**Hand-over after the visit to the builders' merchants' group**

They want a portable electric cement mixer with a tilting drum to sell and hire out to small builders. The users mix concrete and mortar outdoors, usually alone, and tip it into a wheelbarrow. The group and its partners would take about 20,000 a year.

What they ask for:

- **Batch:** at least 90 L of wet concrete. People overfill, so a drum filled to the lip must not bend anything.
- **Loading:** by shovel and bucket, through a mouth at least 350 mm across.
- **Pouring:** into a barrow whose rim stands up to 450 mm above the ground.
- **Moving:** one person wheels it empty through a 900 mm site gate. Two people lift it into a van, so no more than 80 kg.
- **Effort:** no more than 200 N on anything the user has to push or turn, with a batch in the drum.
- **Supply:** 230 V, 50 Hz, from the ordinary 16 A extension lead that the user already owns (German or French coupler). It shares the circuit with other tools, so no more than 1,000 W.
- **Duty:** up to ten minutes' mixing at a time, then pour and reload, all day. Hire shops expect 1,000 hours of mixing.
- **Weather:** it stands in the rain, and is splashed with cement and rinse water. IP44.
- **Safety:** it must not start by itself when the power comes back.
- **Price:** about €400 on the shelf, which leaves us about €200 to build it.

The buyer was plain that price sells this product. He'd accept a rougher machine before a dearer one, but he wants to be told where it is rough.

The designer's answer:

**What the drum has to hold and clear**

Ninety litres of wet concrete at 2.4 kg/L weigh 216 kg, or 2,120 N. Filled to the lip with the mouth 65 degrees up, I estimate that the drum I have in mind keeps 119 L, which is 2,800 N. With the mouth straight up I estimate 140 L, or 3,300 N, and I design for that.

The drum is about 632 mm across inside and 545 mm from base to lip, with a 390 mm mouth. It is drawn in two halves, because a closed shape with a narrow mouth can't come off a punch in one piece. The bowl is 2.5 mm steel and the cone 1.5 mm. The cone has about 0.64 m² of sheet, so the thinner gauge saves 5 kg. Twelve screws and a rubber gasket join the halves.

The barrow sets the height. The lip sweeps a radius of 394 mm about the tilt axis, so the axis must lie above 844 mm. I put it at 890 mm. The lip then never comes below 496 mm, and it also clears the stand's cross tube and its joint flanges, whose tops are at 457 mm. The drum can therefore turn right over and pour to either side.

**Keeping the drive in mesh while the drum tilts**

A drum of this size mixes well at about 32 rpm: the wall then pulls 3.33² × 0.315 = 3.5 m/s², a third of gravity, so the batch still falls. From a 2,800 rpm motor that is 88 to 1.

One way is a geared motor on the yoke, behind the drum. It would swing some 6.5 kg and a mains cable with every tilt, and needs a closed 88:1 gearbox. Instead I fix the motor to a post and lay the pinion shaft along the tilt axis, inside the hollow trunnion. The pinion then stays in mesh with a face gear round the drum at every tilt.

The belt gives 8:1 and the gears 132/12 = 11:1. A classic V-belt needs a motor pulley of about 50 mm, so its partner would be 400 mm across. A ribbed PJ belt runs on 20 mm, and the large pulley is 160 mm. At about 600 W the belt runs at 2.93 m/s and pulls 205 N, about 20 N on each of its ten ribs. The large pulley is flat, which saves grooving it. As the belt's cords run outside both pulleys' rims, the true ratio is a little lower, and I expect nearer 34 rpm at the drum. If the drum jams, I expect the belt to slip.

The price aim decides the ring gear: cast iron with its teeth cast in and never cut. That calls for coarse teeth, module 5, with generous backlash. The yoke also sags under a batch, and I estimate that the ring sinks up to 1.5 mm into the mesh. So the pinion's teeth are thinned by 1.5 mm, and both roots have 2.5 mm of clearance. The teeth engage 8 of their 10.5 mm empty (76%) and 9.5 mm full (90%). Shims of 1 mm behind the outer drum bearing set this at assembly.

**Holding a loaded drum by one end**

Rollers under the drum would sit in falling cement. I carry the drum on a fixed spindle from the yoke's boss, with two sealed 6206 bearings 135 mm apart in a hub, behind a lip seal. The worst position is 55 degrees up, where 105 L weigh 2,470 N and, I estimate, pull the yoke round the tilt axis with 109 N·m. Across the drum's axis that load is 2,470 × cos 55° = 1,420 N. The inner bearing takes (109 + 1,420 × 0.188)/0.135 = 2.8 kN, and 2.0 kN along the axis, well under its static rating of 11 kN. The spindle bends at the boss by 109 + 1,420 × 0.199 = 392 N·m, or 148 MPa in a 30 mm section. Normalised C45 yields at 305 MPa, which leaves room for the drum's own weight.

The hub's weld to the bowl is the part that tires, since the load reverses at each turn. A straight conical dish runs from the hub's waist out to the bowl, so the two sheets carry the hub as a triangle and hardly bend. With both sheets at 2 mm I estimate a stress swing of 92 MPa at the welds. For the toe of a fillet weld that carries the load, class 90, that is 2 million × (90/92)³ = 1.9 million turns, about 920 hours at 34 rpm. That falls short of the 1,000 hours, so bowl and dish are both 2.5 mm, which gives the toes 920 × 1.25³ = 1,800 hours. The welds' roots, class 36, have yet to be worked out.

The yoke is two bent arms of 38 × 5 mm S355 tube. Half of the 3,300 N on a 411 mm lever gives 678 N·m, and over 3,800 mm³ that is 178 MPa at the boss, half of what S355 yields at, with some twist on top.

**Tilting it by hand**

Here the brief's 200 N and its price pull apart. With 66 L at 35 degrees I estimate a net 112 N·m about the tilt axis. A handwheel that brings this to 200 N needs a radius of 560 mm, and 1,120 mm doesn't pass the gate. A 2.7:1 gear pair would do it, but it adds two gears, a second shaft and a guard. I drew a direct wheel of 209 mm radius for its price, but the miss is too large to keep.

A disc with twelve notches turns with the wheel, and a sprung 12 mm rod rises into a notch. The notches are set 5 degrees off level, so one side offers the mouth at 5, 35 and 65 degrees up and the other at 25, 55 and 85. A pedal draws the rod down 14 mm. The spring gives 2.3 N/mm, so it takes 46 to 78 N.

**Stand, processes and bought parts**

The stand is two welded halves, each a 50 × 40 × 2 mm post with a cross tube, gusset and flange. All of these are the same on both sides. Two sloping struts and the axle form a triangle under the motor post, and a channel leg with a dished foot stands under the other. At the drum's middle the stand resists tipping until the weight lies about 215 mm to one side.

At 20,000 a year, press tools pay for bowl, cone, dish, foot and struts, and dies for the flat and folded pieces. Tubes are sawn or bent, and hub, boss, trunnions, spindle and shaft are turned. The pivot blocks are ductile iron castings, bored for greased journals. The pinion is sintered and the pulley die cast. Cover, guard, switch box and wheel centres are moulded; the cover and switch box are flame-retardant PP, as they hold mains parts.

I buy the motor, belt, bearings, seals and electrics. The inlet is a CEE 7/7 plug, which takes both couplers. The switch is a two-pole no-volt type. A 5 A trip answers a stall, and a self-holding thermostat in the windings answers slow heating. The motor's cover is vented, so the backs of inlet, trip and switch have a shut box of their own.

**Order of assembly**

Weld hub, plug and dish together, then into the bowl, and coat. Fit spindle, bearings, circlip, seal and shims; then ring gear, gasket and blades; then the cone. Slide the pinion shaft into its trunnion, and bolt the drum into the yoke. Fit the pivot blocks. Bolt the stand together, with its lock rod, leg and wheels, then lower the yoke into the posts and add the handwheel. Last come motor plate, pulley, belt and cover.

**Against the brief**

The model that follows doesn't yet have the new tilt drive that the 200 N verdict calls for, nor the long handle for wheeling, and this holds up its release.

- 90 L batch: an estimated 105 L at 55 degrees; to be tested. The lip then stands at about 1,050 mm, which is high for shovelling; the buyer must be asked if it will do.
- Filled to the lip: spindle, bearings and yoke hold by the sums above; to be tested with 3,300 N in the drum. The stand's posts, struts and axle still need their sums.
- Mouth: met, 390 mm for at least 350.
- Barrow: met, 496 mm at the lowest point of the swing, over a 450 mm rim.
- Gate: met, 774 mm over the axle for 900. Wheeling by one person stays open. There is no tow handle: the user lifts the other post, with nearly half the weight, up to 350 N. A long handle must be added, and its mass saved elsewhere.
- Mass: to be weighed. It is 72 kg as drawn, and the worm drive may add 7, which leaves only 1 kg.
- 200 N: **missed.** The rim takes about 540 N at 35 degrees, and a full batch can overpower the user once the pedal is down. The pedal is light only if the wheel takes the load first; otherwise I estimate 640 N. A self-locking worm drive must replace the direct wheel and the pedal lock, so that the drum stays where the hand stops. Its ratio has to be worked out for at most 200 N with a full batch, and its hold tested with the drum running.
- Supply: met, 900 W of the 1,000 allowed.
- Ten minutes' mixing: to be tested. I expect the thermostat to trip after about half an hour without a pause at full power. Whether the pauses cool the motor enough to work all day isn't shown; its heating over repeated batches has to be calculated.
- 1,000 hours: to be tested. By the sum above the hub welds last 1,800 hours at the toe, with the root open. The cast ring's run-out eats into the mesh, where a full batch leaves 1 mm at the roots, so the drawing needs a limit for it.
- IP44: to be tested. The case has open vents and two open 9 mm holes, so motor, inlet and switch box must each hold it.
- No restart: met, by the no-volt switch and the self-holding thermostat.
- €200: not costed; this must be done, worm drive and handle included, before release. Cast teeth and the flat pulley serve it; the worm drive and the 2.5 mm sheets of bowl and dish count against it.

design.py (build123d, millimetres) builds the pieces and their assembly, and ends with product, the parts list, where each made piece names the folder of its shop programs. Its other words: bodies: what moves as one, the first standing still; joins: how the copies of a body hold; joints: a tree, each at 0 in the pose drawn; after: joints that move first; holds_by: the pair that keeps a setting, or hand, or load; stops: copies that meet at the end of a range; couples: gears, screws, belts and cables; springs: their two ends; cables: drawn only; order: each copy with the way it comes from, and how far; show: about six seconds of the product at work; in_place: wound, tied or threaded where it sits; carries: the load of its use; yearly: how many are made in a year; spec: the ratings, loads, sizes and flows of such a product. Part 1 of 3:

FILE: design.py
"""Tilting drum cement mixer, 200 L class: a bolted stand, a yoke that tilts in it, a drum that turns in the yoke."""
import math
from functools import cache

from build123d import *


# Stand: two like halves, each a post with a cross tube, a gusset and a flange
WHEEL_X, LEG_X, TILT_Z = -440, 414, 890
POST_W, POST_D, POST_WALL, POST_R = 50, 40, 2, 4
POST_FOOT, POST_TOP = 385, 850
LEG_BOLT_Z, LEG_BOLT_IN = (465, 405), 5
SPACER_D, SPACER_HOLE = 12, 12.2  # the bolts clamp through these, and don't crush the post
M4_HOLE, M5_HOLE, M6_HOLE, M8_HOLE, M10_HOLE = 4.5, 5.5, 6.6, 9, 11
CROSS_D, CROSS_WALL, CROSS_Z = 34, 2, 425
FLANGE_W, FLANGE_T, FLANGE_PITCH, FLANGE_VENT = 64, 4, 44, 10
CROSS_L = (LEG_X - WHEEL_X - POST_D) / 2 - FLANGE_T
GUSSET_T, GUSSET_OUT, GUSSET_IN, GUSSET_HOLE, GUSSET_HOLE_AT = 3, 110, 45, 5, (68, 28)
CHANNEL_T, CHANNEL_PLAY = 2.5, 0.8
CHANNEL_Y = (POST_W + CHANNEL_PLAY) / 2 + CHANNEL_T
LEG_TOP, LEG_REACH, SADDLE_Z, SADDLE_REACH = 485, 18, (360, 482), 32
FOOT_T, FOOT_H, FOOT_R = 2.5, 12, 10
FOOT_SOLE = [(-78, 30), (-50, 64), (18, 88), (31, 74)]  # one side, from the middle of the leg

# Wheel bracket and wheels
AXLE_D, AXLE_WALL, AXLE_END, AXLE_CHAMFER, SPLIT_HOLE, SPLIT_PIN = 24, 2.5, 387, 0.8, 5, 4.6
STRUT_T, STRUT_R, STRUT_SLOPE, STRUT_END = 2, 5, 45, 322
STRUT_W, STRUT_DEPTH = (54, 28.4), (36, 20)  # at the saddle, at the axle
GROOVE_W, GROOVE_DEPTH, GROOVE_ENDS = 17, 4, (36, 30)
BUSH_D, BUSH_L, BUSH_PLAY = 14, 28.5, 0.5
WHEEL_R, TYRE_W, TYRE_SHOULDER, TREAD_GROOVES, TREAD_PITCH, TREAD_DEPTH = 112, 40, 10, 4, 5, 1
RIM_R, RIM_W, RIM_FIN_R, WHEEL_WALL, NAVE_L, NAVE_BORE, NAVE_PLAY = 81, 38, 92, 3, 45, 24.8, 1
PETALS, PETAL_H, PETAL_EYES, WHEEL_BEAD_R, WHEEL_BEAD_H = 6, 3, (((27, 0), 6), ((48, 20), 14)), 71, 1.2
AXLE_WASHER_T = 4
INNER_WASHER_Y = STRUT_END + 0.2
WHEEL_Y = INNER_WASHER_Y + AXLE_WASHER_T + NAVE_PLAY + NAVE_L / 2
OUTER_WASHER_Y = WHEEL_Y + NAVE_L / 2 + NAVE_PLAY
SPLIT_Y = OUTER_WASHER_Y + AXLE_WASHER_T + SPLIT_PIN / 2
STRUT_TOP = WHEEL_R + AXLE_D / 2 + STRUT_T / math.cos(math.radians(STRUT_SLOPE)) + (STRUT_END - CHANNEL_Y) * math.tan(math.radians(STRUT_SLOPE))
STRUT_L = (STRUT_END - CHANNEL_Y) / math.cos(math.radians(STRUT_SLOPE))

# Gears: 12 to 132, stub teeth with the wide backlash of a cast ring
MODULE, PRESSURE_ANGLE, PINION_TEETH, RING_TEETH, ADDENDUM, DEDENDUM, BACKLASH = 5, 20, 12, 132, 4, 6.5, 1.6
PINION_THINNING = 1.5  # thin teeth and deep roots let the ring sink into the mesh as the yoke sags under a batch
PINION_R = MODULE * PINION_TEETH / 2
RING_IN, RING_OUT, RING_BASE, ROOT_R, TIP_R, CAST_DRAFT = 323, 341, 11, 2, 1.8, 2
RIM_SCREWS, RIM_SCREW_R = 12, 332

# Drum: heights run along its axis, from the tilt axis toward the base
LEAN = 35
BOWL_T, CONE_T, DRUM_R, DRUM_WAIST_R, DRUM_FLANGE_R, DRUM_FLANGE_BEND = 2.5, 1.5, 316, 317, 350, 6
BASE_H, CROWN_R, CROWN_BEND, CORNER_H, CORNER_BEND, BASE_HOLE = 208, 160, 500, 132, 40, 72.6
SHOULDER_H, SHOULDER_BEND = -195, 30
MOUTH_H, MOUTH_D, MOUTH_WIRE, MOUTH_LIP, MOUTH_BEND = -333, 390, 8, 7, 8
MOUTH_HOLE = MOUTH_D + 2 * MOUTH_WIRE
GASKET_T, GASKET_GAP, GASKET_IN = 3, 2.5, 322
RING_H = -PINION_R - DEDENDUM - RING_BASE
CONE_H = RING_H - BOWL_T - GASKET_GAP
BOWL_LINE = [(BASE_HOLE / 2, BASE_H - BOWL_T / 2), (CROWN_R, BASE_H - BOWL_T / 2), (DRUM_R, CORNER_H), (DRUM_WAIST_R, RING_H - BOWL_T / 2), (DRUM_FLANGE_R, RING_H - BOWL_T / 2)]
CONE_LINE = [(MOUTH_HOLE / 2, MOUTH_H), (MOUTH_HOLE / 2 + MOUTH_LIP, MOUTH_H), (DRUM_R, SHOULDER_H), (DRUM_WAIST_R, CONE_H - CONE_T / 2), (DRUM_FLANGE_R, CONE_H - CONE_T / 2)]
BOWL_BENDS, CONE_BENDS = (CROWN_BEND, CORNER_BEND, DRUM_FLANGE_BEND), (MOUTH_BEND, SHOULDER_BEND, DRUM_FLANGE_BEND)
BLADE_ANGLES, BLADE_SCREW_H = (145, 325), (46, -293)
BLADE_T, BLADE_SET, BLADE_FOOT, BLADE_WEB, PAD_D, PAD_T, PAD_GAP = 4, 26, 40, 32, 32, 3, 2.6
BLADE_OUTLINE = [(292, 72), (232, 80), (196, -110), (179, -280), (202, -309), (295, -187)]
BLADE_WINDOW = [(268, 30), (252, 30), (226, -112), (219, -220), (264, -168)]

# Hub, on two sealed 6206 bearings, for which it is warmed; a lip seal on the boss keeps water and grit out
BIG_BEARING, BIG_BALL, SMALL_BEARING, SEAT_GRIP, BORE_GRIP = (30, 62, 16), 9.5, (15, 35, 11), 0.01, 0.02
HUB_D, HUB_SPIGOT, HUB_THROAT, HUB_END_H, HUB_SEAL_W = 76, 72, 54, 36, 7
INNER_BEARING_H, OUTER_BEARING_H = 45, 180  # far apart, so that their play hardly tilts the ring gear
PLUG_D, PLUG_T, PLUG_PLAY = 62, 3, 0.4
HUB_CLIP = (65, 2.15)  # DIN 472 groove for a 62 bore
HUB_SHOULDER_H, HUB_CLIP_H = BASE_H - BOWL_T, OUTER_BEARING_H + BIG_BEARING[2]
DISH_T, DISH_H, DISH_FLAT_R, DISH_R, DISH_TRIM, DISH_BEND = 2.5, 110, 50, 170, 6, 10
SPINDLE_COLLAR, SPINDLE_TOP_H, SPINDLE_PLAY, SPINDLE_TAP = 36, 264, 0.05, 26
SHIM_T, MESH_SHIMS = 1, 3  # shims are added or taken out to set the ring gear's mesh
BOSS_NOSE_H = HUB_CLIP_H + MESH_SHIMS * SHIM_T

# Yoke
YOKE_D, YOKE_WALL, YOKE_X, YOKE_H, YOKE_BEND = 38, 5, 366, 260, 140
SLEEVE_T, SLEEVE_TOP, SLEEVE_WRAP = 2, 108, 170
BOSS_D, BOSS_H, CAP_D, CAP_H, CAP_WALL = 58, (211, 301), 64, 14, 3
BOSS_NOSE, BOSS_WELL, BOSS_HOLE, BOSS_FLOOR_H, CAP_BEAD, CAP_BEAD_DOWN = 45, 40, 13, (268, 280), 0.6, 7  # the nose is wider than the mesh shims, so they go in and out through the hub's seal
TRUNNION_D, TRUNNION_IN, TRUNNION_CHAMFER, BLOCK_BORE, JOURNAL_PLAY = 50, 343, 3, 45, 0.4  # the journals run in grease, from a nipple in each block
END_PLAY = 0.4  # a shoulder and a circlip at each block: the yoke ties the posts, which spring to it, and the disc stays over its rod
TRUNNION_BORE, TRUNNION_OUT, TRUNNION_CLIP = 30, 468, (42.5, 1.85)  # DIN 471 groove for a 45 shaft
BLOCK_D, LUG_PITCH, LUG_R, LUG_T = 64, 96, 11, 8
BLOCK_STOCK, TENON_L, TENON_R, TENON_PLAY, TENON_LEAD, BLOCK_BOLT_DOWN = 2, 42, 5, 1.2, 4, 62
SEAM_D, SEAM_DEPTH, NIPPLE_R = 20, 1, 31.5  # a flute in each broad face of the tenon clears the post's weld seam
DRIVE_FACE, LOCK_FACE = -WHEEL_X + POST_D / 2, LEG_X + POST_D / 2  # outer faces of the posts, from the drum's axis
GUARD_R, GUARD_ANGLES, GUARD_H, GUARD_CROWN, GUARD_WALL, GUARD_GAP = (323, 376), (163, 203), (-52, 20), (180, 72), 3, 78
GUARD_SCREW_R, GUARD_SEAT_W, GUARD_SEAT_T, GUARD_CLEAR = (385, 401), (22, 56), 3.2, 5

# Handwheel and tilt lock
HAND_R, HAND_D, HAND_WALL, HAND_X = 209, 16, 2, 514
SPOKE_W, SPOKE_T, SPOKE_KINKS = 44, 6, (110, 178)
SPOKE_HOLE, SPOKE_HOLE_R = 6, 150  # hangs the wheel for coating; as wide as the sheet is thick
DISC_D, DISC_T, DISC_TOP, DISC_DISH = 140, 6, 60, 18
NOTCHES, NOTCH_W, NOTCH_DEPTH, NOTCH_FLARE = 12, 13, 10, 5  # the flare eases the pedal under load, and still locks itself
SQUARE, SQUARE_PLAY, SQUARE_R, SQUARE_L, SQUARE_TAP = 30, 0.4, 4, 5.4, 26
ROD_X, ROD_D, ROD_CHAMFER, ROD_PIN, ROD_TAIL, ROD_WASHER_T, LOCK_STROKE = 452, 12, 1, 4, 12, 2.5, 14
GUIDE_T, GUIDE_BASE, GUIDE_R, GUIDE_HOLE, GUIDE_Z = 5, 36, 12, 13, (809, 700, 116)
SPRING_D, SPRING_WIRE, SPRING_L, SPRING_FREE, SPRING_COILS = 18, 1.8, 60, 80, 11
PEDAL_T, PEDAL_W, PEDAL_Y, PEDAL_HOLE, PEDAL_PLAY = 6, 30, (-16, 135), 12.3, 1
STOP_T, STOP_W, STOP_H, STOP_Y, STOP_TOE = 4, 32, 25, (-22, 85), 45
DISC_X = ROD_X - DISC_T / 2
SQUARE_X = DISC_X + DISC_DISH
SPOKE_X = SQUARE_X + DISC_T
PEDAL_Z = GUIDE_Z[2] + STOP_T + LOCK_STROKE  # trodden down, it lies on the leg's guide, which takes most of the foot's weight
ROD_Z = (GUIDE_Z[2] - ROD_TAIL, TILT_Z - DISC_D / 2 + NOTCH_DEPTH - 1)
SPRING_Z = GUIDE_Z[1] + GUIDE_T
ROD_PIN_Z = (SPRING_Z + SPRING_L + ROD_WASHER_T + ROD_PIN / 2, GUIDE_Z[2] - ROD_PIN / 2)

# Pinion shaft and belt drive, in distances from the drum's axis
PINION_AT, PINION_W, PINION_NOSE, PINION_PIN = 322, 19, 21, 5
PULLEY_D, PULLEY_W, PULLEY_WALL, PULLEY_HUB, PULLEY_L, PULLEY_HOLES, PULLEY_HOLE, PULLEY_HOLE_R = 160, 26, 3.5, 26, 35, 6, 32, 46
KEY, KEY_L, KEY_DEPTH, KEYWAY_TO, SHAFT_CLIP = 5, 28, 3, 9.8, (14.3, 1.1)  # DIN 6885 key, DIN 471 groove for a 15 shaft
SHAFT_D, SHAFT_PLAY, PULLEY_AT = SMALL_BEARING[0], 0.03, TRUNNION_OUT + SHIM_T
SHAFT_BEARING_AT = (TRUNNION_IN, TRUNNION_OUT - SMALL_BEARING[2])
SHAFT_BODY, OUTER_RING_PLAY, SEAT_DEPTH = 20, 0.01, SMALL_BEARING[2] + 0.2  # each bearing is pressed by its inner ring onto its own end of the shaft; the outer rings slide in
SHAFT_CLIP_AT, KEY_AT = PULLEY_AT + PULLEY_L + 0.1, PULLEY_AT + PULLEY_L / 2
SHAFT_END = PULLEY_AT + PULLEY_L + 4
BELT_W, BELT_T, BELT_CENTRES, MOTOR_PULLEY = 23.4, 3, 188, 20  # ten PJ ribs to ISO 9982, grooved at the motor and flat on the large pulley
BELT_OUT = PULLEY_AT + PULLEY_L - PULLEY_W / 2 - DRIVE_FACE

# Motor case: x to the right as one faces the switch, y up from the tilt axis, z out from the post
COVER_WALL, COVER_L, COVER_W, COVER_TOP, COVER_BOTTOM, COVER_BROW, COVER_EDGE = 3, 207, (260, 218), (95, 72), (-295, -290), 95, 14
LIP_W, LIP_Y, LIP_L, LIP_R = 280, (-305, 105), 18, 22
PANEL_Y, PANEL_L, PANEL_RISE, PANEL_R, TROUGH_W, TROUGH_DEPTH = (-250, 32), 135, 0.8, 22, 170, 3
CHEEK_IN, CHEEK_RISE = 16, 0.4
RECESS_Y, RECESS_X, RECESS_H, RECESS_DEPTH, POCKET_X, POCKET_D, POCKET_DEPTH, OUTLET_H = -37, -72, 72, 18, 56, 84, 66, 46
SWITCH_X, SWITCH_CUT, TRIP_X, TRIP_D, INLET_D = -50, (22.2, 30.2), -10, 10, 32
PLATE_T, PLATE_HOLE, PLATE_STUDS = 3, 68, [(0, -95), (0, -270)]  # a stud above and below the motor
FOAM_T, FOAM_GAP, FOAM_W, FOAM_DRAIN = 4, 2.6, 5, 30  # the foam shuts the seam against rain, and is open at the lowest point
COVER_RIM = PLATE_T + FOAM_GAP
COVER_SCREWS, COVER_BOSS, COVER_PILOT = [(x, y) for x in (-130, 130) for y in (60, -100, -260)] + [(0, 95)], 8.4, 3.3
LOUVRE, LOUVRES = (60, 10, 5), [(x, y) for x in (-80, 80) for y in (-282, -262, 30, 50, 70)]  # air out
VENTS, VENT_PITCH, VENT_W, VENT_L, VENT_OUT = 12, 12, 4, 45, 165  # air in, under the motor's cowl
EARTH_AT, PRY_Y = (116, -188), -124  # a bar in the two holes at PRY_Y levers the bracket down to tighten the belt
BRIDGE_T, BRIDGE_L, BRIDGE_W, BRIDGE_SPAN, BRIDGE_H, BRIDGE_HOLE, BRIDGE_BOLTS, BRIDGE_SLOT = 2.5, 50, 136, 210, 120, 42, (180, 76), 16
MOTOR_D, MOTOR_L, MOTOR_SHAFT, MOTOR_BOLTS, FAN_L, TERMINAL_BOX = 124, 108, 15, 68, 18, (56, 42, 84)
MOTOR_OUT = PLATE_T + BRIDGE_L
MOTOR_TABS = [(x, MOTOR_D / 2 + 10, 60) for x in (-12, 12, 0)]  # live, neutral, earth

# Switch box: it shuts the backs of switch, trip and inlet in, against splashes that pass the vents
BOX_X, BOX_H, BOX_CORNERS, BOX_WALL, BOX_DEPTH, BOX_LAP, BOX_PLAY, BOX_DRAFT = (-67, 83), 54, (8, 26), 2, 36, 5, 0.2, 1
BOX_SCREW_X, BOX_BOSS_L, BOX_WELL, GLAND_X, GLAND_D = 28, 6, 11, -45, 16
BOX_RIM = COVER_L - POCKET_DEPTH - COVER_WALL - BOX_LAP - 1

UP = (Align.CENTER, Align.CENTER, Align.MIN)
DOWN = (Align.CENTER, Align.CENTER, Align.MAX)


def tan(degrees):
    return math.tan(math.radians(degrees))


def strip(line, bends, t):
    """The section of a sheet along its middle line."""
    with BuildSketch() as section:
        with BuildLine():
            FilletPolyline(*line, radius=bends)
        trace(line_width=t)
    return section.sketch


def rounded(corners, r):
    """A polygon with round corners."""
    with BuildSketch() as outline:
        Polygon(*corners, align=None)
        fillet(outline.vertices(), r)
    return outline.sketch


def lobe(a, ra, b, rb):
    """Two circles and the tangents between them."""
    a, b = Vector(a), Vector(b)
    turn = math.degrees(math.acos((ra - rb) / (b - a).length))
    left, right = [(b - a).normalized().rotate(Axis.Z, way * turn) for way in (1, -1)]
    with BuildSketch() as outline:
        for at, r in ((a, ra), (b, rb)):
            with Locations(at):
                Circle(r)
        Polygon(a + right * ra, b + right * rb, b + left * rb, a + left * ra, align=None)
    return outline.sketch


def shell(line, bends, t):
    """A round pressing."""
    with BuildPart() as part:
        with BuildSketch(Plane.XZ):
            add(strip(line, bends, t))
        revolve(axis=Axis.Z)
    return part.part


def turned(*outline):
    """A solid of revolution from (radius, z) corners."""
    with BuildPart() as part:
        with BuildSketch(Plane.XZ):
            with BuildLine():
                Polyline(*outline, close=True)
            make_face()
        revolve(axis=Axis.Z)
    return part.part


def tube(d, bore, length):
    with BuildPart() as part:
        with BuildSketch():
            Circle(d / 2)
            Circle(bore / 2, mode=Mode.SUBTRACT)
        extrude(amount=length)
    return part.part


def cross_holes(d, *places):
    """Through holes along y at (x, z), in the part that is being built."""
    with Locations(*[Location((x, 0, z), (90, 0, 0)) for x, z in places]):
        Cylinder(d / 2, 200, mode=Mode.SUBTRACT)


# ---- Stand. Posts and channels stand about x = y = 0 at their true heights, +x toward the drum

SPACERS = [Location((LEG_BOLT_IN, POST_W / 2, height), (90, 0, 0)) for height in LEG_BOLT_Z]  # each bolt enters at its spacer's flush end


def make_post():
    with BuildPart() as post:
        with BuildSketch(Plane.XY.offset(POST_FOOT)):
            RectangleRounded(POST_D, POST_W, POST_R)
            offset(amount=-POST_WALL, mode=Mode.SUBTRACT)
        extrude(amount=POST_TOP - POST_FOOT)
        cross_holes(M8_HOLE, *[(LEG_BOLT_IN, z) for z in LEG_BOLT_Z], (0, TILT_Z - BLOCK_BOLT_DOWN))
        with Locations(*SPACERS):
            Cylinder(SPACER_HOLE / 2, POST_W / 2, align=UP, mode=Mode.SUBTRACT)
    return post.part


def make_post_spacer():
    return tube(SPACER_D, M8_HOLE, POST_W - POST_WALL)


def make_cross_tube():
    return tube(CROSS_D, CROSS_D - 2 * CROSS_WALL, CROSS_L)


def make_flange():
    with BuildPart() as flange:
        with BuildSketch():
            RectangleRounded(FLANGE_W, FLANGE_W, 6)
            Circle(FLANGE_VENT / 2, mode=Mode.SUBTRACT)  # vents the tube for welding
            with GridLocations(FLANGE_PITCH, FLANGE_PITCH, 2, 2):
                Circle(M6_HOLE / 2, mode=Mode.SUBTRACT)
        extrude(amount=FLANGE_T)
    return flange.part


def make_gusset():
    with BuildPart() as gusset:
        with BuildSketch() as flat:
            Polygon((GUSSET_IN, 0), (GUSSET_OUT, 0), (0, GUSSET_OUT), (0, GUSSET_IN), align=None)
            fillet(flat.vertices(), 1.5)
            with Locations(GUSSET_HOLE_AT):
                Circle(GUSSET_HOLE / 2, mode=Mode.SUBTRACT)  # hangs the frame for coating
        extrude(amount=GUSSET_T)
    return gusset.part


def channel(reach, bottom, top, corner):
    """A channel that takes the foot of a post, on two bolts."""
    back, side = -(POST_D + CHANNEL_T) / 2, CHANNEL_Y - CHANNEL_T / 2
    with BuildPart() as part:
        with BuildSketch(Plane.XY.offset(bottom)):
            add(strip([(reach, -side), (back, -side), (back, side), (reach, side)], 1.5 * CHANNEL_T, CHANNEL_T))
        extrude(amount=top - bottom)
        fillet(part.edges().filter_by(Axis.Y).group_by(Axis.X)[-1].group_by(Axis.Z)[-1], corner)
        cross_holes(M8_HOLE, *[(LEG_BOLT_IN, z) for z in LEG_BOLT_Z])
    return part.part


def make_leg():
    return channel(LEG_REACH, FOOT_T, LEG_TOP, 5)


def make_saddle():
    return channel(SADDLE_REACH, *SADDLE_Z, 16)


def foot_sole():
    return rounded([(x, -y) for x, y in FOOT_SOLE] + FOOT_SOLE[::-1], FOOT_R)


def foot_form(inset, height):
    """The solid tray, with walls at 45 degrees; inset by a thickness, it is the hollow."""
    with BuildPart() as form:
        with BuildSketch(Plane.XY.offset(inset)):
            add(foot_sole())
            if inset:
                offset(amount=-inset * tan(22.5))
        extrude(amount=height - inset, taper=-45)
        fillet(form.faces().sort_by(Axis.Z)[0].edges(), 3 * FOOT_T - inset)
    return form.part


def make_foot():
    with BuildPart() as foot:
        add(foot_form(0, 2 * FOOT_H))
        add(foot_form(FOOT_T, 2 * FOOT_H), mode=Mode.SUBTRACT)
        with BuildSketch():
            add(foot_sole())
            offset(amount=FOOT_H - FOOT_T)
        extrude(amount=2 * FOOT_H, mode=Mode.INTERSECT)
    return foot.part

def strut_form(inset, past, depth):
    """The solid strut: its web lies on z = 0 and runs along -y from the saddle; inset by a thickness, it is the hollow."""
    half = lambda s: (STRUT_W[0] + (STRUT_W[1] - STRUT_W[0]) * s / STRUT_L) / 2 - inset
    start, end = -STRUT_DEPTH[0] - past, STRUT_L + STRUT_DEPTH[1] + past
    with BuildPart() as form:
        with BuildSketch(Plane.XY.offset(-inset)):
            Polygon((-half(end), -end), (half(end), -end), (half(start), -start), (-half(start), -start), align=None)
        extrude(amount=inset - depth)
        fillet(form.faces().sort_by(Axis.Z)[-1].edges().sort_by(SortBy.LENGTH)[-2:], STRUT_R - inset)
        r = (GROOVE_W**2 / 4 + GROOVE_DEPTH**2) / (2 * GROOVE_DEPTH)
        axis = Axis((0, 0, r - GROOVE_DEPTH), (0, 1, 0))
        with BuildSketch(Plane.XY.offset(axis.position.Z)):  # the stiffening groove
            SlotArc(Edge.make_line((0, -GROOVE_ENDS[0] - r), (0, GROOVE_ENDS[1] + r - STRUT_L)), 2 * (r + inset))
            split(bisect_by=Plane.YZ)
        revolve(axis=axis, mode=Mode.SUBTRACT)
    return form.part


def strut_slot():
    """The bush passes through the sloping web here."""
    slope, wide = math.radians(STRUT_SLOPE), BUSH_D + BUSH_PLAY
    with BuildSketch() as slot:
        with Locations((0, STRUT_T / 2 / math.tan(slope) - (STRUT_TOP - LEG_BOLT_Z[1]) / math.sin(slope))):
            SlotOverall(wide / math.sin(slope) + STRUT_T / math.tan(slope), wide, rotation=90)
    return slot.sketch

def make_strut():
    with BuildPart() as strut:
        add(strut_form(0, 0, STRUT_DEPTH[0]))
        add(strut_form(STRUT_T, 1, STRUT_DEPTH[0] + 1), mode=Mode.SUBTRACT)
        with BuildSketch(Plane.YZ):  # both ends stand upright when it slopes
            Polygon((0, 0), (-STRUT_L, 0), *[(-s - d * tan(STRUT_SLOPE), -d) for s, d in zip((STRUT_L, 0), STRUT_DEPTH[::-1])], align=None)
        extrude(amount=STRUT_W[0], both=True, mode=Mode.INTERSECT)
        extrude(strut_slot(), amount=-STRUT_T, mode=Mode.SUBTRACT)
    return strut.part


def make_bush():
    return tube(BUSH_D, M8_HOLE, BUSH_L)


def make_axle():
    with BuildPart() as axle:
        with Locations((0, 0, -AXLE_END)):
            add(tube(AXLE_D, AXLE_D - 2 * AXLE_WALL, 2 * AXLE_END))
        chamfer(axle.edges().filter_by(GeomType.CIRCLE), AXLE_CHAMFER)
        cross_holes(SPLIT_HOLE, (0, -SPLIT_Y), (0, SPLIT_Y))
    return axle.part


def wheel_disc():
    """Nave, web with its bead, rim and the fin that keys the tyre, all with draft from the middle."""
    bore, web = NAVE_BORE / 2, WHEEL_WALL / 2
    side = [(bore + 0.25, NAVE_L / 2), (bore + WHEEL_WALL + 0.2, NAVE_L / 2), (bore + WHEEL_WALL + 0.8, web),
            *[(WHEEL_BEAD_R + r, web) for r in (-3, -1, 1, 3)], (RIM_R - WHEEL_WALL, web),
            (RIM_R - WHEEL_WALL + 0.6, RIM_W / 2), (RIM_R, RIM_W / 2), (RIM_R + 0.4, web), (RIM_FIN_R, web)]
    bead = lambda r: WHEEL_BEAD_H * (abs(r - WHEEL_BEAD_R) < 2)
    return turned((bore, 0), *[(r, h + bead(r)) for r, h in side], *[(r, bead(r) - h) for r, h in side[::-1]])


def make_wheel_centre():
    (a, ra), (b, rb) = PETAL_EYES
    with BuildPart() as centre:
        add(wheel_disc())
        for base, inset, mode in ((WHEEL_WALL / 2, 0, Mode.ADD), (-WHEEL_WALL / 2, 1, Mode.SUBTRACT)):  # petals, hollow behind
            with BuildSketch(Plane.XY.offset(base)), PolarLocations(0, PETALS):
                add(lobe(a, ra - inset, b, rb - inset))
            extrude(amount=PETAL_H, taper=45, mode=mode)
    return centre.part


def tyre_form():
    with BuildPart() as form:
        with BuildSketch(Plane.XZ) as section:
            Polygon((RIM_R, -RIM_W / 2), (RIM_R + 8, -TYRE_W / 2), (WHEEL_R, 1 - TYRE_W / 2), (WHEEL_R, TYRE_W / 2 - 1), (RIM_R + 8, TYRE_W / 2), (RIM_R, RIM_W / 2), align=None)
            fillet(section.vertices().group_by(Axis.X)[-1], TYRE_SHOULDER)
            with Locations((WHEEL_R, 0)), GridLocations(0, TREAD_PITCH, 1, TREAD_GROOVES):
                Circle(TREAD_DEPTH, mode=Mode.SUBTRACT)
        revolve(axis=Axis.Z)
    return form.part


def make_tyre():
    with BuildPart() as tyre:
        add(tyre_form())
        add(wheel_disc(), mode=Mode.SUBTRACT)
    return tyre.part


# ---- Drum, about its own axis

def wall_seat(a, b, h, t):
    """A place on the inside of the drum's wall between two corners of its line: z points outward, x round the drum."""
    a, b = Vector(a[0], 0, a[1]), Vector(b[0], 0, b[1])
    along = (b - a).normalized()
    return Plane(a + (b - a) * ((h - a.Z) / (b.Z - a.Z)), x_dir=(0, 1, 0), z_dir=(along.Z, 0, -along.X)).offset(-t / 2).location


BLADE_SEATS = [wall_seat(BOWL_LINE[3], BOWL_LINE[2], BLADE_SCREW_H[0], BOWL_T), wall_seat(CONE_LINE[1], CONE_LINE[2], BLADE_SCREW_H[1], CONE_T)]
BOWL_SEATS, CONE_SEATS = [[Rot(0, 0, angle) * seat for angle in BLADE_ANGLES] for seat in BLADE_SEATS]
RIM_HOLES = [polar(RIM_SCREW_R, k * 360 / RIM_SCREWS) for k in range(RIM_SCREWS)]


def drum_half(line, bends, t, seats):
    with BuildPart() as half:
        add(shell(line, bends, t))
        with Locations(*[(x, y, line[-1][1]) for x, y in RIM_HOLES]):
            Cylinder(M6_HOLE / 2, 4 * t, mode=Mode.SUBTRACT)
        with Locations(*seats):
            Cylinder(M8_HOLE / 2, 4 * t, mode=Mode.SUBTRACT)
    return half.part


def make_bowl():
    return drum_half(BOWL_LINE, BOWL_BENDS, BOWL_T, BOWL_SEATS)


def make_cone():
    return drum_half(CONE_LINE, CONE_BENDS, CONE_T, CONE_SEATS)


def make_mouth_ring():
    """Covers the mouth's cut edge, and takes the shovel's knocks."""
    with BuildPart() as ring:
        Torus((MOUTH_D + MOUTH_WIRE) / 2, MOUTH_WIRE / 2)
    return ring.part


def make_gasket():
    with BuildPart() as gasket:
        add(tube(2 * DRUM_FLANGE_R, 2 * GASKET_IN, GASKET_T))
        with Locations(*RIM_HOLES):
            Hole(M6_HOLE / 2)
    return gasket.part


@cache
def ring_casting():
    """A face gear on z = 0; there is a gap between teeth over each screw."""
    top = RING_BASE + DEDENDUM + ADDENDUM
    lean, half_gap = top * tan(CAST_DRAFT), lambda z: (math.pi * MODULE / 2 + BACKLASH) / 2 + (z - RING_BASE - DEDENDUM) * tan(PRESSURE_ANGLE)
    with BuildPart() as gap:
        with BuildSketch(Plane.YZ.offset(RING_IN - 2)) as flanks:
            side = [(half_gap(RING_BASE), RING_BASE), (half_gap(top), top + 0.2), (half_gap(top) + 1.3, top + 0.2), (half_gap(top) + 1.3, top + 1)]
            Polygon(*side, *[(-y, h) for y, h in side[::-1]], align=None)
            fillet(flanks.vertices().group_by(Axis.Y)[0], ROOT_R)
            fillet(flanks.vertices().group_by(Axis.Y)[2].sort_by(Axis.X)[1:3], TIP_R)
        extrude(amount=RING_OUT - RING_IN + 4)
    with BuildPart() as ring:
        add(turned((RING_IN, 0), (RING_OUT, 0), (RING_OUT - lean, top), (RING_IN + lean, top)))
        with PolarLocations(0, RING_TEETH):
            add(gap.part, mode=Mode.SUBTRACT)
    return ring.part


def make_ring_gear():
    with BuildPart() as ring:
        add(ring_casting())
        with Locations(*RIM_HOLES):
            Hole(6 / 2)  # M6
    return ring.part


def make_blade():
    foot = -PAD_GAP - BLADE_T / 2
    with BuildPart() as blade:
        with BuildSketch(Plane.XZ.offset(BLADE_SET)):
            add(rounded(BLADE_OUTLINE, 5))
            add(rounded(BLADE_WINDOW, 6), mode=Mode.SUBTRACT)
        extrude(amount=BLADE_T / 2, both=True)
        for seat in BLADE_SEATS:
            with BuildSketch(Plane(seat * Plane.XZ.location)):
                add(strip([(BLADE_FOOT / 2, foot), (-BLADE_SET, foot), (-BLADE_SET, foot - BLADE_WEB)], 1.5 * BLADE_T, BLADE_T))
            extrude(amount=BLADE_FOOT / 2, both=True)
        with Locations(*BLADE_SEATS):
            Cylinder(M8_HOLE / 2, 20, mode=Mode.SUBTRACT)
    return blade.part


def make_blade_washer():
    return tube(PAD_D, 8, PAD_T)


def dish_line():
    """A straight cone from the hub's waist to the slope of the crown: the two sheets carry the batch as a triangle, and hardly bend."""
    slope = math.degrees(math.atan2(BOWL_LINE[1][1] - CORNER_H, DRUM_R - CROWN_R))
    start = CROWN_R - CROWN_BEND * tan(slope / 2)
    rim = BOWL_LINE[1][1] - CROWN_BEND + math.sqrt((CROWN_BEND - BOWL_T / 2) ** 2 - (DISH_R - start) ** 2)
    corner = Vector(DISH_FLAT_R, DISH_H - DISH_T / 2)
    reach = Vector(DISH_R, rim) - corner
    lean = math.degrees(math.atan2(reach.Y, reach.X) - math.asin(DISH_T / 2 / reach.length))
    return [(0, corner.Y), (corner.X, corner.Y), (DISH_R + DISH_TRIM, corner.Y + (reach.X + DISH_TRIM) * tan(lean))]


def make_hub_dish():
    with BuildPart() as dish:
        add(shell(dish_line(), DISH_BEND, DISH_T))
        Cylinder(DISH_R, BASE_H, align=UP, mode=Mode.INTERSECT)
        Hole(BASE_HOLE / 2)
    return dish.part


def make_hub():
    """Its long spigot passes through the dish, and is welded to it first; the short one then centres the bowl, and is welded flush from outside."""
    bore, recess, (groove, slot) = (BIG_BEARING[1] - BORE_GRIP) / 2, (PLUG_D + PLUG_PLAY) / 2, HUB_CLIP
    return turned((HUB_THROAT / 2, HUB_END_H + PLUG_T), (recess, HUB_END_H + PLUG_T), (recess, HUB_END_H), (HUB_SPIGOT / 2 - 1, HUB_END_H), (HUB_SPIGOT / 2, HUB_END_H + 1),
                  (HUB_SPIGOT / 2, DISH_H), (HUB_D / 2, DISH_H), (HUB_D / 2, HUB_SHOULDER_H), (HUB_SPIGOT / 2, HUB_SHOULDER_H), (HUB_SPIGOT / 2, BASE_H),
                  (bore + 0.4, BASE_H), (bore, BASE_H - 1), (bore, HUB_CLIP_H + slot), (groove / 2, HUB_CLIP_H + slot), (groove / 2, HUB_CLIP_H), (bore, HUB_CLIP_H),
                  (bore, INNER_BEARING_H), (HUB_THROAT / 2, INNER_BEARING_H))


def make_hub_plug():
    """Welded in all round, it shuts the hub against the mix."""
    with BuildPart() as plug:
        Cylinder(PLUG_D / 2, PLUG_T, align=UP)
    return plug.part


def make_spindle():
    seat, stem, collar = (BIG_BEARING[0] + SEAT_GRIP) / 2, (BIG_BEARING[0] - SPINDLE_PLAY) / 2, INNER_BEARING_H + BIG_BEARING[2]
    with BuildPart() as spindle:
        add(turned((0, INNER_BEARING_H), (seat - 1, INNER_BEARING_H), (seat, INNER_BEARING_H + 1), (seat, collar), (SPINDLE_COLLAR / 2, collar),
                   (SPINDLE_COLLAR / 2, OUTER_BEARING_H), (seat, OUTER_BEARING_H), (seat, HUB_CLIP_H), (stem, HUB_CLIP_H + 0.5),
                   (stem, SPINDLE_TOP_H - 1), (stem - 1, SPINDLE_TOP_H), (0, SPINDLE_TOP_H)))
        with Locations((0, 0, SPINDLE_TOP_H)):
            Cylinder(12 / 2, SPINDLE_TAP, align=DOWN, mode=Mode.SUBTRACT)  # M12
            Cylinder(10.2 / 2, SPINDLE_TAP + 4, align=DOWN, mode=Mode.SUBTRACT)
    return spindle.part


# ---- Yoke: about the drum's axis; trunnions and what they carry along z, which runs outward from that axis

def make_boss():
    bore, nose, r, groove = BIG_BEARING[0] / 2, BOSS_NOSE_H, BOSS_D / 2, BOSS_H[1] - CAP_BEAD_DOWN
    return turned((bore, nose), (BOSS_NOSE / 2 - 1, nose), (BOSS_NOSE / 2, nose + 2), (BOSS_NOSE / 2, BOSS_H[0]), (r - 1, BOSS_H[0]), (r, BOSS_H[0] + 1),
                  (r, groove - 1.5), (r - 1, groove - 1.5), (r - 1, groove + 1.5), (r, groove + 1.5), (r, BOSS_H[1] - 1), (r - 1, BOSS_H[1]),
                  (BOSS_WELL / 2, BOSS_H[1]), (BOSS_WELL / 2, BOSS_FLOOR_H[1]), *[(BOSS_HOLE / 2, h) for h in BOSS_FLOOR_H[::-1]], (bore, BOSS_FLOOR_H[0]))


def make_cap():
    r, rim = BOSS_D / 2, CAP_WALL - CAP_H
    with BuildPart() as cap:
        add(turned((0, 0), (r + 0.03, 0), (r + 0.13, 1.4 - CAP_BEAD_DOWN), (r - CAP_BEAD, 1.4 - CAP_BEAD_DOWN), (r - CAP_BEAD, 0.6 - CAP_BEAD_DOWN),
                   (r + 0.15, -1.5 - CAP_BEAD_DOWN), (r + 0.25, rim), (CAP_D / 2 + 0.3, rim), (CAP_D / 2, CAP_WALL), (0, CAP_WALL)))
        fillet(cap.faces().sort_by(Axis.Z)[-1].edges(), 1.5)
    return cap.part


def make_yoke_arm():
    with BuildPart() as arm:
        with BuildLine(Plane.XZ) as path:
            FilletPolyline((YOKE_X, 0), (YOKE_X, YOKE_H), (0, YOKE_H), radius=YOKE_BEND)
        with BuildSketch():
            with Locations((YOKE_X, 0)):
                Circle(YOKE_D / 2)
                Circle(YOKE_D / 2 - YOKE_WALL, mode=Mode.SUBTRACT)
        sweep(path=path.line)
        Cylinder(BOSS_D / 2, 2 * YOKE_H, align=UP, mode=Mode.SUBTRACT)  # both ends are coped
        Cylinder(TRUNNION_D / 2, 3 * YOKE_X, rotation=(0, 90, 0), mode=Mode.SUBTRACT)
    return arm.part


def make_yoke_sleeve():
    with BuildPart() as sleeve:
        with BuildSketch(Plane.XZ):
            with Locations((YOKE_D / 2, TRUNNION_D / 2)):
                Rectangle(SLEEVE_T, SLEEVE_TOP - TRUNNION_D / 2, align=Align.MIN)
        revolve(axis=Axis.Z, revolution_arc=SLEEVE_WRAP)
    return sleeve.part


def journal(face):
    """The corners of a trunnion, from its inner end to just past the circlip outside the post's face."""
    r, run, (groove, slot) = TRUNNION_D / 2, (BLOCK_BORE - JOURNAL_PLAY) / 2, TRUNNION_CLIP
    shoulder, clip = face - POST_D - END_PLAY, face + END_PLAY
    return [(r - TRUNNION_CHAMFER, TRUNNION_IN), (r, TRUNNION_IN + TRUNNION_CHAMFER), (r, shoulder), (run, shoulder),
            (run, clip), (groove / 2, clip), (groove / 2, clip + slot), (run, clip + slot)]


def make_drive_trunnion():
    seat, run = (SMALL_BEARING[1] + OUTER_RING_PLAY) / 2, (BLOCK_BORE - JOURNAL_PLAY) / 2
    with BuildPart() as trunnion:
        add(turned((seat, TRUNNION_IN + 0.5), (seat + 0.5, TRUNNION_IN), *journal(DRIVE_FACE), (run, TRUNNION_OUT - 1), (run - 1, TRUNNION_OUT),
                   (seat + 0.5, TRUNNION_OUT), (seat, TRUNNION_OUT - 0.5), (seat, TRUNNION_OUT - SEAT_DEPTH), (TRUNNION_BORE / 2, TRUNNION_OUT - SEAT_DEPTH),
                   (TRUNNION_BORE / 2, TRUNNION_IN + SEAT_DEPTH), (seat, TRUNNION_IN + SEAT_DEPTH)))
        with Locations(*[Location((0, 0, at), (90, 0, 0)) for at in GUARD_SCREW_R]):
            Cylinder(5 / 2, TRUNNION_D, align=UP, mode=Mode.SUBTRACT)  # M5
    return trunnion.part


def make_lock_trunnion():
    run = (BLOCK_BORE - JOURNAL_PLAY) / 2
    with BuildPart() as trunnion:
        add(turned((0, TRUNNION_IN), *journal(LOCK_FACE), (run, SQUARE_X - 1), (run - 1, SQUARE_X), (0, SQUARE_X)))
        with BuildSketch(Plane.XY.offset(SQUARE_X)):
            RectangleRounded(SQUARE - SQUARE_PLAY, SQUARE - SQUARE_PLAY, SQUARE_R)  # drives the index disc
        extrude(amount=SQUARE_L)
        with Locations((0, 0, SQUARE_X + SQUARE_L)):
            Cylinder(10 / 2, SQUARE_TAP, align=DOWN, mode=Mode.SUBTRACT)  # M10
            Cylinder(8.5 / 2, SQUARE_TAP + 4, align=DOWN, mode=Mode.SUBTRACT)
    return trunnion.part


def block_casting():
    """Flange, boss and stem, drafted from a flat back; the post is toward -y."""
    back, deep = Plane.XY.offset(BLOCK_STOCK), POST_D + BLOCK_STOCK
    with BuildPart() as block:
        with BuildSketch(back):
            for way in (-1, 1):
                add(lobe((0, 0), BLOCK_D / 2 + 4, (way * LUG_PITCH / 2, 0), LUG_R))
        extrude(amount=-LUG_T - BLOCK_STOCK, taper=CAST_DRAFT)
        with BuildSketch(Plane.XZ) as boss:
            r = lambda down: BLOCK_D / 2 - down * tan(CAST_DRAFT)
            Polygon((0, 0), (0, -deep), (r(deep), -deep), (r(LUG_T), -LUG_T), (BLOCK_D / 2 + 3, -LUG_T), (BLOCK_D / 2 + 3, 0), align=None)
            fillet(boss.vertices().group_by(Axis.Y)[1].sort_by(Axis.X)[0], 2)
        revolve(axis=Axis.Z)
        with BuildSketch(back):
            Rectangle(POST_W + 2, TILT_Z - POST_TOP + TENON_L + 2 * BLOCK_STOCK, align=(Align.CENTER, Align.MAX))
        extrude(amount=-deep - BLOCK_STOCK, taper=CAST_DRAFT)
    return block.part


TENON = [size - 2 * POST_WALL - TENON_PLAY for size in (POST_W, POST_D)]
SEAM_AT = (TENON[1] + SEAM_D) / 2 - SEAM_DEPTH
NIPPLE = Location((0, NIPPLE_R, -POST_D / 2), (-90, 0, 0))


def make_pivot_block():
    seat = POST_TOP - TILT_Z
    root = Plane((0, seat, -POST_D / 2), x_dir=(1, 0, 0), z_dir=(0, -1, 0))
    with BuildPart() as block:
        add(block_casting())
        Box(2 * LUG_PITCH, -2 * seat, POST_D, align=DOWN, mode=Mode.INTERSECT)  # both faces and the seat are milled
        with BuildSketch(root):
            RectangleRounded(*TENON, TENON_R)  # goes into the post
        extrude(amount=TENON_L)
        chamfer(block.faces().sort_by(Axis.Y)[0].edges(), TENON_LEAD)
        with BuildSketch(root), GridLocations(0, 2 * SEAM_AT, 1, 2):
            Circle(SEAM_D / 2)
        extrude(amount=TENON_L, mode=Mode.SUBTRACT)
        Hole(BLOCK_BORE / 2)
        with GridLocations(LUG_PITCH, 0, 2, 1):
            Hole(M8_HOLE / 2)
        with Locations(Location((0, -BLOCK_BOLT_DOWN, -POST_D / 2), (0, 90, 0))):
            Hole(M8_HOLE / 2)
        with Locations(NIPPLE):
            Cylinder(6 / 2, NIPPLE_R, align=DOWN, mode=Mode.SUBTRACT)  # M6
    return block.part

def guard_form(inset=0):
    """The solid guard over the ring gear; inset by its wall, it is the hollow."""
    with BuildPart() as form:
        with BuildSketch(Plane.XY.offset(GUARD_H[0])):
            Circle(GUARD_R[1] - inset)
            Circle(GUARD_R[0] - 3 - 10 * inset, mode=Mode.SUBTRACT)
            apex = polar(inset / math.sin(math.radians(GUARD_ANGLES[1] - GUARD_ANGLES[0]) / 2), sum(GUARD_ANGLES) / 2)
            with Locations(apex):
                Polygon((0, 0), *[polar(2 * GUARD_R[1], a) for a in GUARD_ANGLES], align=None, mode=Mode.INTERSECT)
        extrude(amount=GUARD_H[1] - GUARD_H[0] + 1, taper=2)
        with BuildSketch(Plane.YZ):  # each wing is crowned
            with Locations(*[(way * GUARD_CROWN[1], GUARD_H[1] - GUARD_CROWN[0]) for way in (-1, 1)]):
                Circle(GUARD_CROWN[0] - inset)
        extrude(amount=-2 * GUARD_R[1], mode=Mode.INTERSECT)
        outer = form.edges().filter_by(lambda e: e.center().Z > GUARD_H[0] + 1 and math.hypot(e.center().X, e.center().Y) > GUARD_R[0] + 10 and abs(e.center().Y) > 1)
        fillet(outer, 5 - inset)
    return form.part


def guard_gap(grow=0):
    """The room between the wings, for pinion and yoke."""
    with BuildPart() as gap:
        with BuildSketch(Plane.XY.offset(-TRUNNION_D / 2 - GUARD_SEAT_T - grow)):
            Rectangle(3 * GUARD_R[1], GUARD_GAP - 4 + 2 * grow)
        extrude(amount=GUARD_GAP, taper=-3)
    return gap.part


def guard_seat(inset=0):
    """The solid bracket under the trunnion; inset by its wall, it is the hollow."""
    with BuildPart() as seat:
        with BuildSketch(Plane.XY.offset(GUARD_H[0])):
            outer, inner = -GUARD_SCREW_R[1] - GUARD_SEAT_W[0] / 2 + inset, (0.7 if inset else 4) - GUARD_R[1]
            add(rounded([(outer, -GUARD_SEAT_W[0] / 2 + inset), (inner, -GUARD_SEAT_W[1] / 2 + inset), (inner, GUARD_SEAT_W[1] / 2 - inset), (outer, GUARD_SEAT_W[0] / 2 - inset)], 2))
        extrude(amount=4 - TRUNNION_D / 2 - GUARD_H[0] - inset, taper=2)
        if inset:  # an even skin under the saddle, flat for the screws' heads
            Cylinder(TRUNNION_D / 2 + inset, 3 * GUARD_R[1], rotation=(0, 90, 0), mode=Mode.SUBTRACT)
            Box(3 * GUARD_R[1], 12, TRUNNION_D + 2 * GUARD_SEAT_T, mode=Mode.SUBTRACT)
    return seat.part

def guard_hollow():
    """All that lies under the guard's skin; ring and drum flange pass through its ends."""
    high = ADDENDUM - PINION_R + GUARD_CLEAR - GUARD_H[0]
    with BuildPart() as hollow:
        add(guard_form(GUARD_WALL))
        add(guard_gap(GUARD_WALL), mode=Mode.SUBTRACT)  # the gap's floor and cheeks tie the wings together
        with Locations((0, 0, GUARD_H[0])):
            Cone(DRUM_FLANGE_R + GUARD_CLEAR + 2, DRUM_FLANGE_R + GUARD_CLEAR, high, align=UP)
        add(guard_seat(GUARD_WALL))
    return hollow.part


def make_guard():
    with BuildPart() as guard:
        add(guard_form())
        add(guard_gap(), mode=Mode.SUBTRACT)
        add(guard_seat())
        Cylinder(TRUNNION_D / 2, 3 * GUARD_R[1], rotation=(0, 90, 0), mode=Mode.SUBTRACT)
        add(guard_hollow(), mode=Mode.SUBTRACT)
        with Locations(*[(-r, 0, -TRUNNION_D / 2) for r in GUARD_SCREW_R]):
            Cylinder(M5_HOLE / 2, 4 * GUARD_SEAT_T, mode=Mode.SUBTRACT)
    return guard.part


# ---- Handwheel and tilt lock

def make_hand_rim():
    with BuildPart() as rim:
        Torus(HAND_R, HAND_D / 2)
        Torus(HAND_R, HAND_D / 2 - HAND_WALL, mode=Mode.SUBTRACT)
    return rim.part


def make_spoke():
    out = HAND_X - SPOKE_X
    side = [(SPOKE_KINKS[0], SPOKE_T / 2), (SPOKE_KINKS[1], out), (HAND_R, out)]
    slope = math.degrees(math.atan2(out - SPOKE_T / 2, SPOKE_KINKS[1] - SPOKE_KINKS[0]))
    with BuildPart() as spoke:
        with BuildSketch(Plane.XZ):
            add(strip([(-x, z) for x, z in side[::-1]] + side, 2 * SPOKE_T, SPOKE_T))
        extrude(amount=SPOKE_W / 2, both=True)
        Cylinder(HAND_R - HAND_D / 2, 3 * out, mode=Mode.INTERSECT)
        Hole(M10_HOLE / 2)
        with PolarLocations(SPOKE_HOLE_R, 2), Locations(Location((0, 0, SPOKE_T / 2 + (SPOKE_HOLE_R - SPOKE_KINKS[0]) * tan(slope)), (0, -slope, 0))):
            Cylinder(SPOKE_HOLE / 2, 2 * SPOKE_T, mode=Mode.SUBTRACT)
    return spoke.part


def disc_outline():
    half = lambda out: NOTCH_W / 2 + (out + NOTCH_DEPTH) * tan(NOTCH_FLARE)
    with BuildSketch() as outline:
        Circle(DISC_D / 2)
        with PolarLocations(DISC_D / 2, NOTCHES):
            add(rounded([(way * NOTCH_DEPTH, side * half(way * NOTCH_DEPTH)) for way, side in ((-1, -1), (1, -1), (1, 1), (-1, 1))], 2.5), mode=Mode.SUBTRACT)
        RectangleRounded(SQUARE, SQUARE, 3, mode=Mode.SUBTRACT)
    return outline.sketch


def make_index_disc():
    with BuildPart() as disc:
        extrude(disc_outline(), amount=DISC_T)
        for base, mode in ((DISC_T, Mode.ADD), (0, Mode.SUBTRACT)):  # its middle is dished toward the handwheel
            with Locations((0, 0, base)):
                Cone(DISC_TOP / 2 + DISC_DISH, DISC_TOP / 2, DISC_DISH, align=UP, mode=mode)
        extrude(disc_outline(), amount=DISC_T + DISC_DISH, mode=Mode.INTERSECT)
    return disc.part


def make_lock_rod():
    with BuildPart() as rod:
        with Locations((0, 0, ROD_Z[0])):
            Cylinder(ROD_D / 2, ROD_Z[1] - ROD_Z[0], align=UP)
        chamfer(rod.edges().filter_by(GeomType.CIRCLE), ROD_CHAMFER)
        cross_holes(ROD_PIN, *[(0, z) for z in ROD_PIN_Z])
    return rod.part


def make_post_guide():
    """An eye for the lock rod, welded on edge to the post."""
    face = LOCK_FACE - ROD_X
    with BuildPart() as eye:
        with BuildSketch() as flat:
            Polygon((face, -GUIDE_BASE / 2), (GUIDE_R + 2, -GUIDE_R), (GUIDE_R + 2, GUIDE_R), (face, GUIDE_BASE / 2), align=None)
            fillet(flat.vertices().group_by(Axis.X)[-1], GUIDE_R - 2)
            fillet(flat.vertices().group_by(Axis.X)[0], 2.5)
            Circle(GUIDE_HOLE / 2, mode=Mode.SUBTRACT)
        extrude(amount=GUIDE_T)
    return eye.part


def make_leg_guide():
    """An angle on the leg's back: it guides the rod and stops the pedal."""
    back, low = LOCK_FACE + CHANNEL_T - ROD_X, STOP_T - STOP_H
    with BuildPart() as angle:
        with BuildSketch(Plane.XZ.offset(-STOP_Y[1])):
            add(strip([(back + STOP_T / 2, low), (back + STOP_T / 2, STOP_T / 2), (back + STOP_W, STOP_T / 2)], 1.5 * STOP_T, STOP_T))
        extrude(amount=STOP_Y[1] - STOP_Y[0])
        with BuildSketch(Plane.YZ):  # the flange tapers toward the tread
            Polygon((STOP_Y[1] - STOP_TOE, low), (STOP_Y[1], low), (STOP_Y[1], low + STOP_T), align=None)
        extrude(amount=back, mode=Mode.SUBTRACT)
        fillet(angle.edges().filter_by(Axis.Z).group_by(Axis.X)[-1], 3)
        Hole(GUIDE_HOLE / 2)
    return angle.part


def make_pedal():
    back = LOCK_FACE + CHANNEL_T + PEDAL_PLAY - ROD_X  # this edge slides on the leg, which keeps it from turning
    with BuildPart() as pedal:
        with BuildSketch():
            with Locations((back + PEDAL_W / 2, sum(PEDAL_Y) / 2)):
                RectangleRounded(PEDAL_W, PEDAL_Y[1] - PEDAL_Y[0], 3)
            Circle(PEDAL_HOLE / 2, mode=Mode.SUBTRACT)
        extrude(amount=PEDAL_T)
    return pedal.part


def make_lock_spring():
    return tube(SPRING_D, SPRING_D - 2 * SPRING_WIRE, SPRING_L)


# ---- Drive

def pinion_teeth():
    base, root, tip = PINION_R * math.cos(math.radians(PRESSURE_ANGLE)), PINION_R - DEDENDUM, PINION_R + ADDENDUM
    involute = lambda r: math.degrees(math.sqrt(r * r / base**2 - 1) - math.acos(base / r))
    half = lambda r: 90 / PINION_TEETH - math.degrees(PINION_THINNING / 2 / PINION_R) + involute(PINION_R) - involute(max(r, base))
    with BuildSketch() as tooth:
        with BuildLine():
            for way in (-1, 1):
                Line(polar(root - 1, way * half(base)), polar(base, way * half(base)))
                ThreePointArc(*[polar(r, way * half(r)) for r in (base, (base + tip) / 2, tip)])
            ThreePointArc(polar(tip, -half(tip)), (tip, 0), polar(tip, half(tip)))
            Line(polar(root - 1, -half(base)), polar(root - 1, half(base)))
        make_face()
    with BuildSketch() as teeth:
        Circle(root)
        with PolarLocations(0, PINION_TEETH):
            add(tooth.sketch)
        fillet(teeth.vertices().filter_by(lambda v: abs(math.hypot(v.X, v.Y) - root) < 0.01), 0.3 * MODULE)
    return teeth.sketch


def make_pinion():
    with BuildPart() as pinion:
        extrude(pinion_teeth(), amount=PINION_W)
        Cylinder(PINION_NOSE / 2, TRUNNION_IN - PINION_AT, align=UP)  # bears on the bearing's inner ring
        Hole(SHAFT_D / 2)
        with Locations(Rot(0, 0, 180 / PINION_TEETH)):
            cross_holes(PINION_PIN, (0, PINION_W / 2))
    return pinion.part


def make_pinion_shaft():
    r, seat, (groove, slot) = (SHAFT_D - SHAFT_PLAY) / 2, (SHAFT_D + SEAT_GRIP) / 2, SHAFT_CLIP
    inner, outer, width = *SHAFT_BEARING_AT, SMALL_BEARING[2]
    seats = [(r, inner), (seat, inner + 0.5), (seat, inner + width), (SHAFT_BODY / 2, inner + width), (SHAFT_BODY / 2, outer), (seat, outer), (seat, outer + width - 0.5), (r, outer + width)]
    with BuildPart() as shaft:
        add(turned((0, PINION_AT), (r - 0.5, PINION_AT), (r, PINION_AT + 0.5), *seats, (r, SHAFT_CLIP_AT), (groove / 2, SHAFT_CLIP_AT), (groove / 2, SHAFT_CLIP_AT + slot),
                   (r, SHAFT_CLIP_AT + slot), (r, SHAFT_END - 0.5), (r - 0.5, SHAFT_END), (0, SHAFT_END)))
        cross_holes(PINION_PIN, (0, PINION_AT + PINION_W / 2))
        with BuildSketch(Plane.YZ.offset(SHAFT_D / 2 - KEY_DEPTH)):
            with Locations((0, KEY_AT)):
                SlotOverall(KEY_L, KEY, rotation=90)
        extrude(amount=KEY, mode=Mode.SUBTRACT)
    return shaft.part


def pulley_casting(stock=0):
    """With stock on the rim, in the bore and on the hub's outer face; it parts in the middle of the web."""
    mid, web, rim, draft = PULLEY_L - PULLEY_W / 2, PULLEY_WALL / 2, PULLEY_D / 2, tan(3)
    bore, hub, inside = SHAFT_D / 2 - stock, PULLEY_HUB / 2, rim - PULLEY_WALL
    with BuildPart() as casting:
        add(turned((bore, 0), (hub - mid * draft / 2, 0), (hub, mid - web), (inside, mid - web), (inside + PULLEY_W / 2 * draft, PULLEY_L - PULLEY_W),
                   (rim + stock, PULLEY_L - PULLEY_W), (rim + 1.5 * stock, mid), (rim + stock, PULLEY_L), (inside + PULLEY_W / 2 * draft, PULLEY_L),
                   (inside, mid + web), (hub, mid + web), (hub - PULLEY_W / 2 * draft, PULLEY_L), (bore, PULLEY_L), (bore - 1.5 * stock, mid)))
        fillet(casting.edges().filter_by(GeomType.CIRCLE).filter_by(lambda e: abs(abs(e.arc_center.Z - mid) - web) < 0.01), 2)
        for way in (1, -1):
            with Locations(Location((0, 0, mid), (90 - 90 * way, 0, 0))), PolarLocations(PULLEY_HOLE_R, PULLEY_HOLES):
                Cone(PULLEY_HOLE / 2, PULLEY_HOLE / 2 + 0.2, web, align=UP, mode=Mode.SUBTRACT)
    return casting.part


def make_pulley():
    with BuildPart() as pulley:
        add(pulley_casting())
        Box(KEYWAY_TO, KEY, PULLEY_L, align=(Align.MIN, Align.CENTER, Align.MIN), mode=Mode.SUBTRACT)
    return pulley.part


BRIDGE_BOLT_AT = [(x * BRIDGE_BOLTS[0] / 2, y * BRIDGE_BOLTS[1] / 2 - BELT_CENTRES) for x in (-1, 1) for y in (-1, 1)]
MOTOR_BOLT_AT = [(x * MOTOR_BOLTS / 2, y * MOTOR_BOLTS / 2) for x in (-1, 1) for y in (-1, 1)]
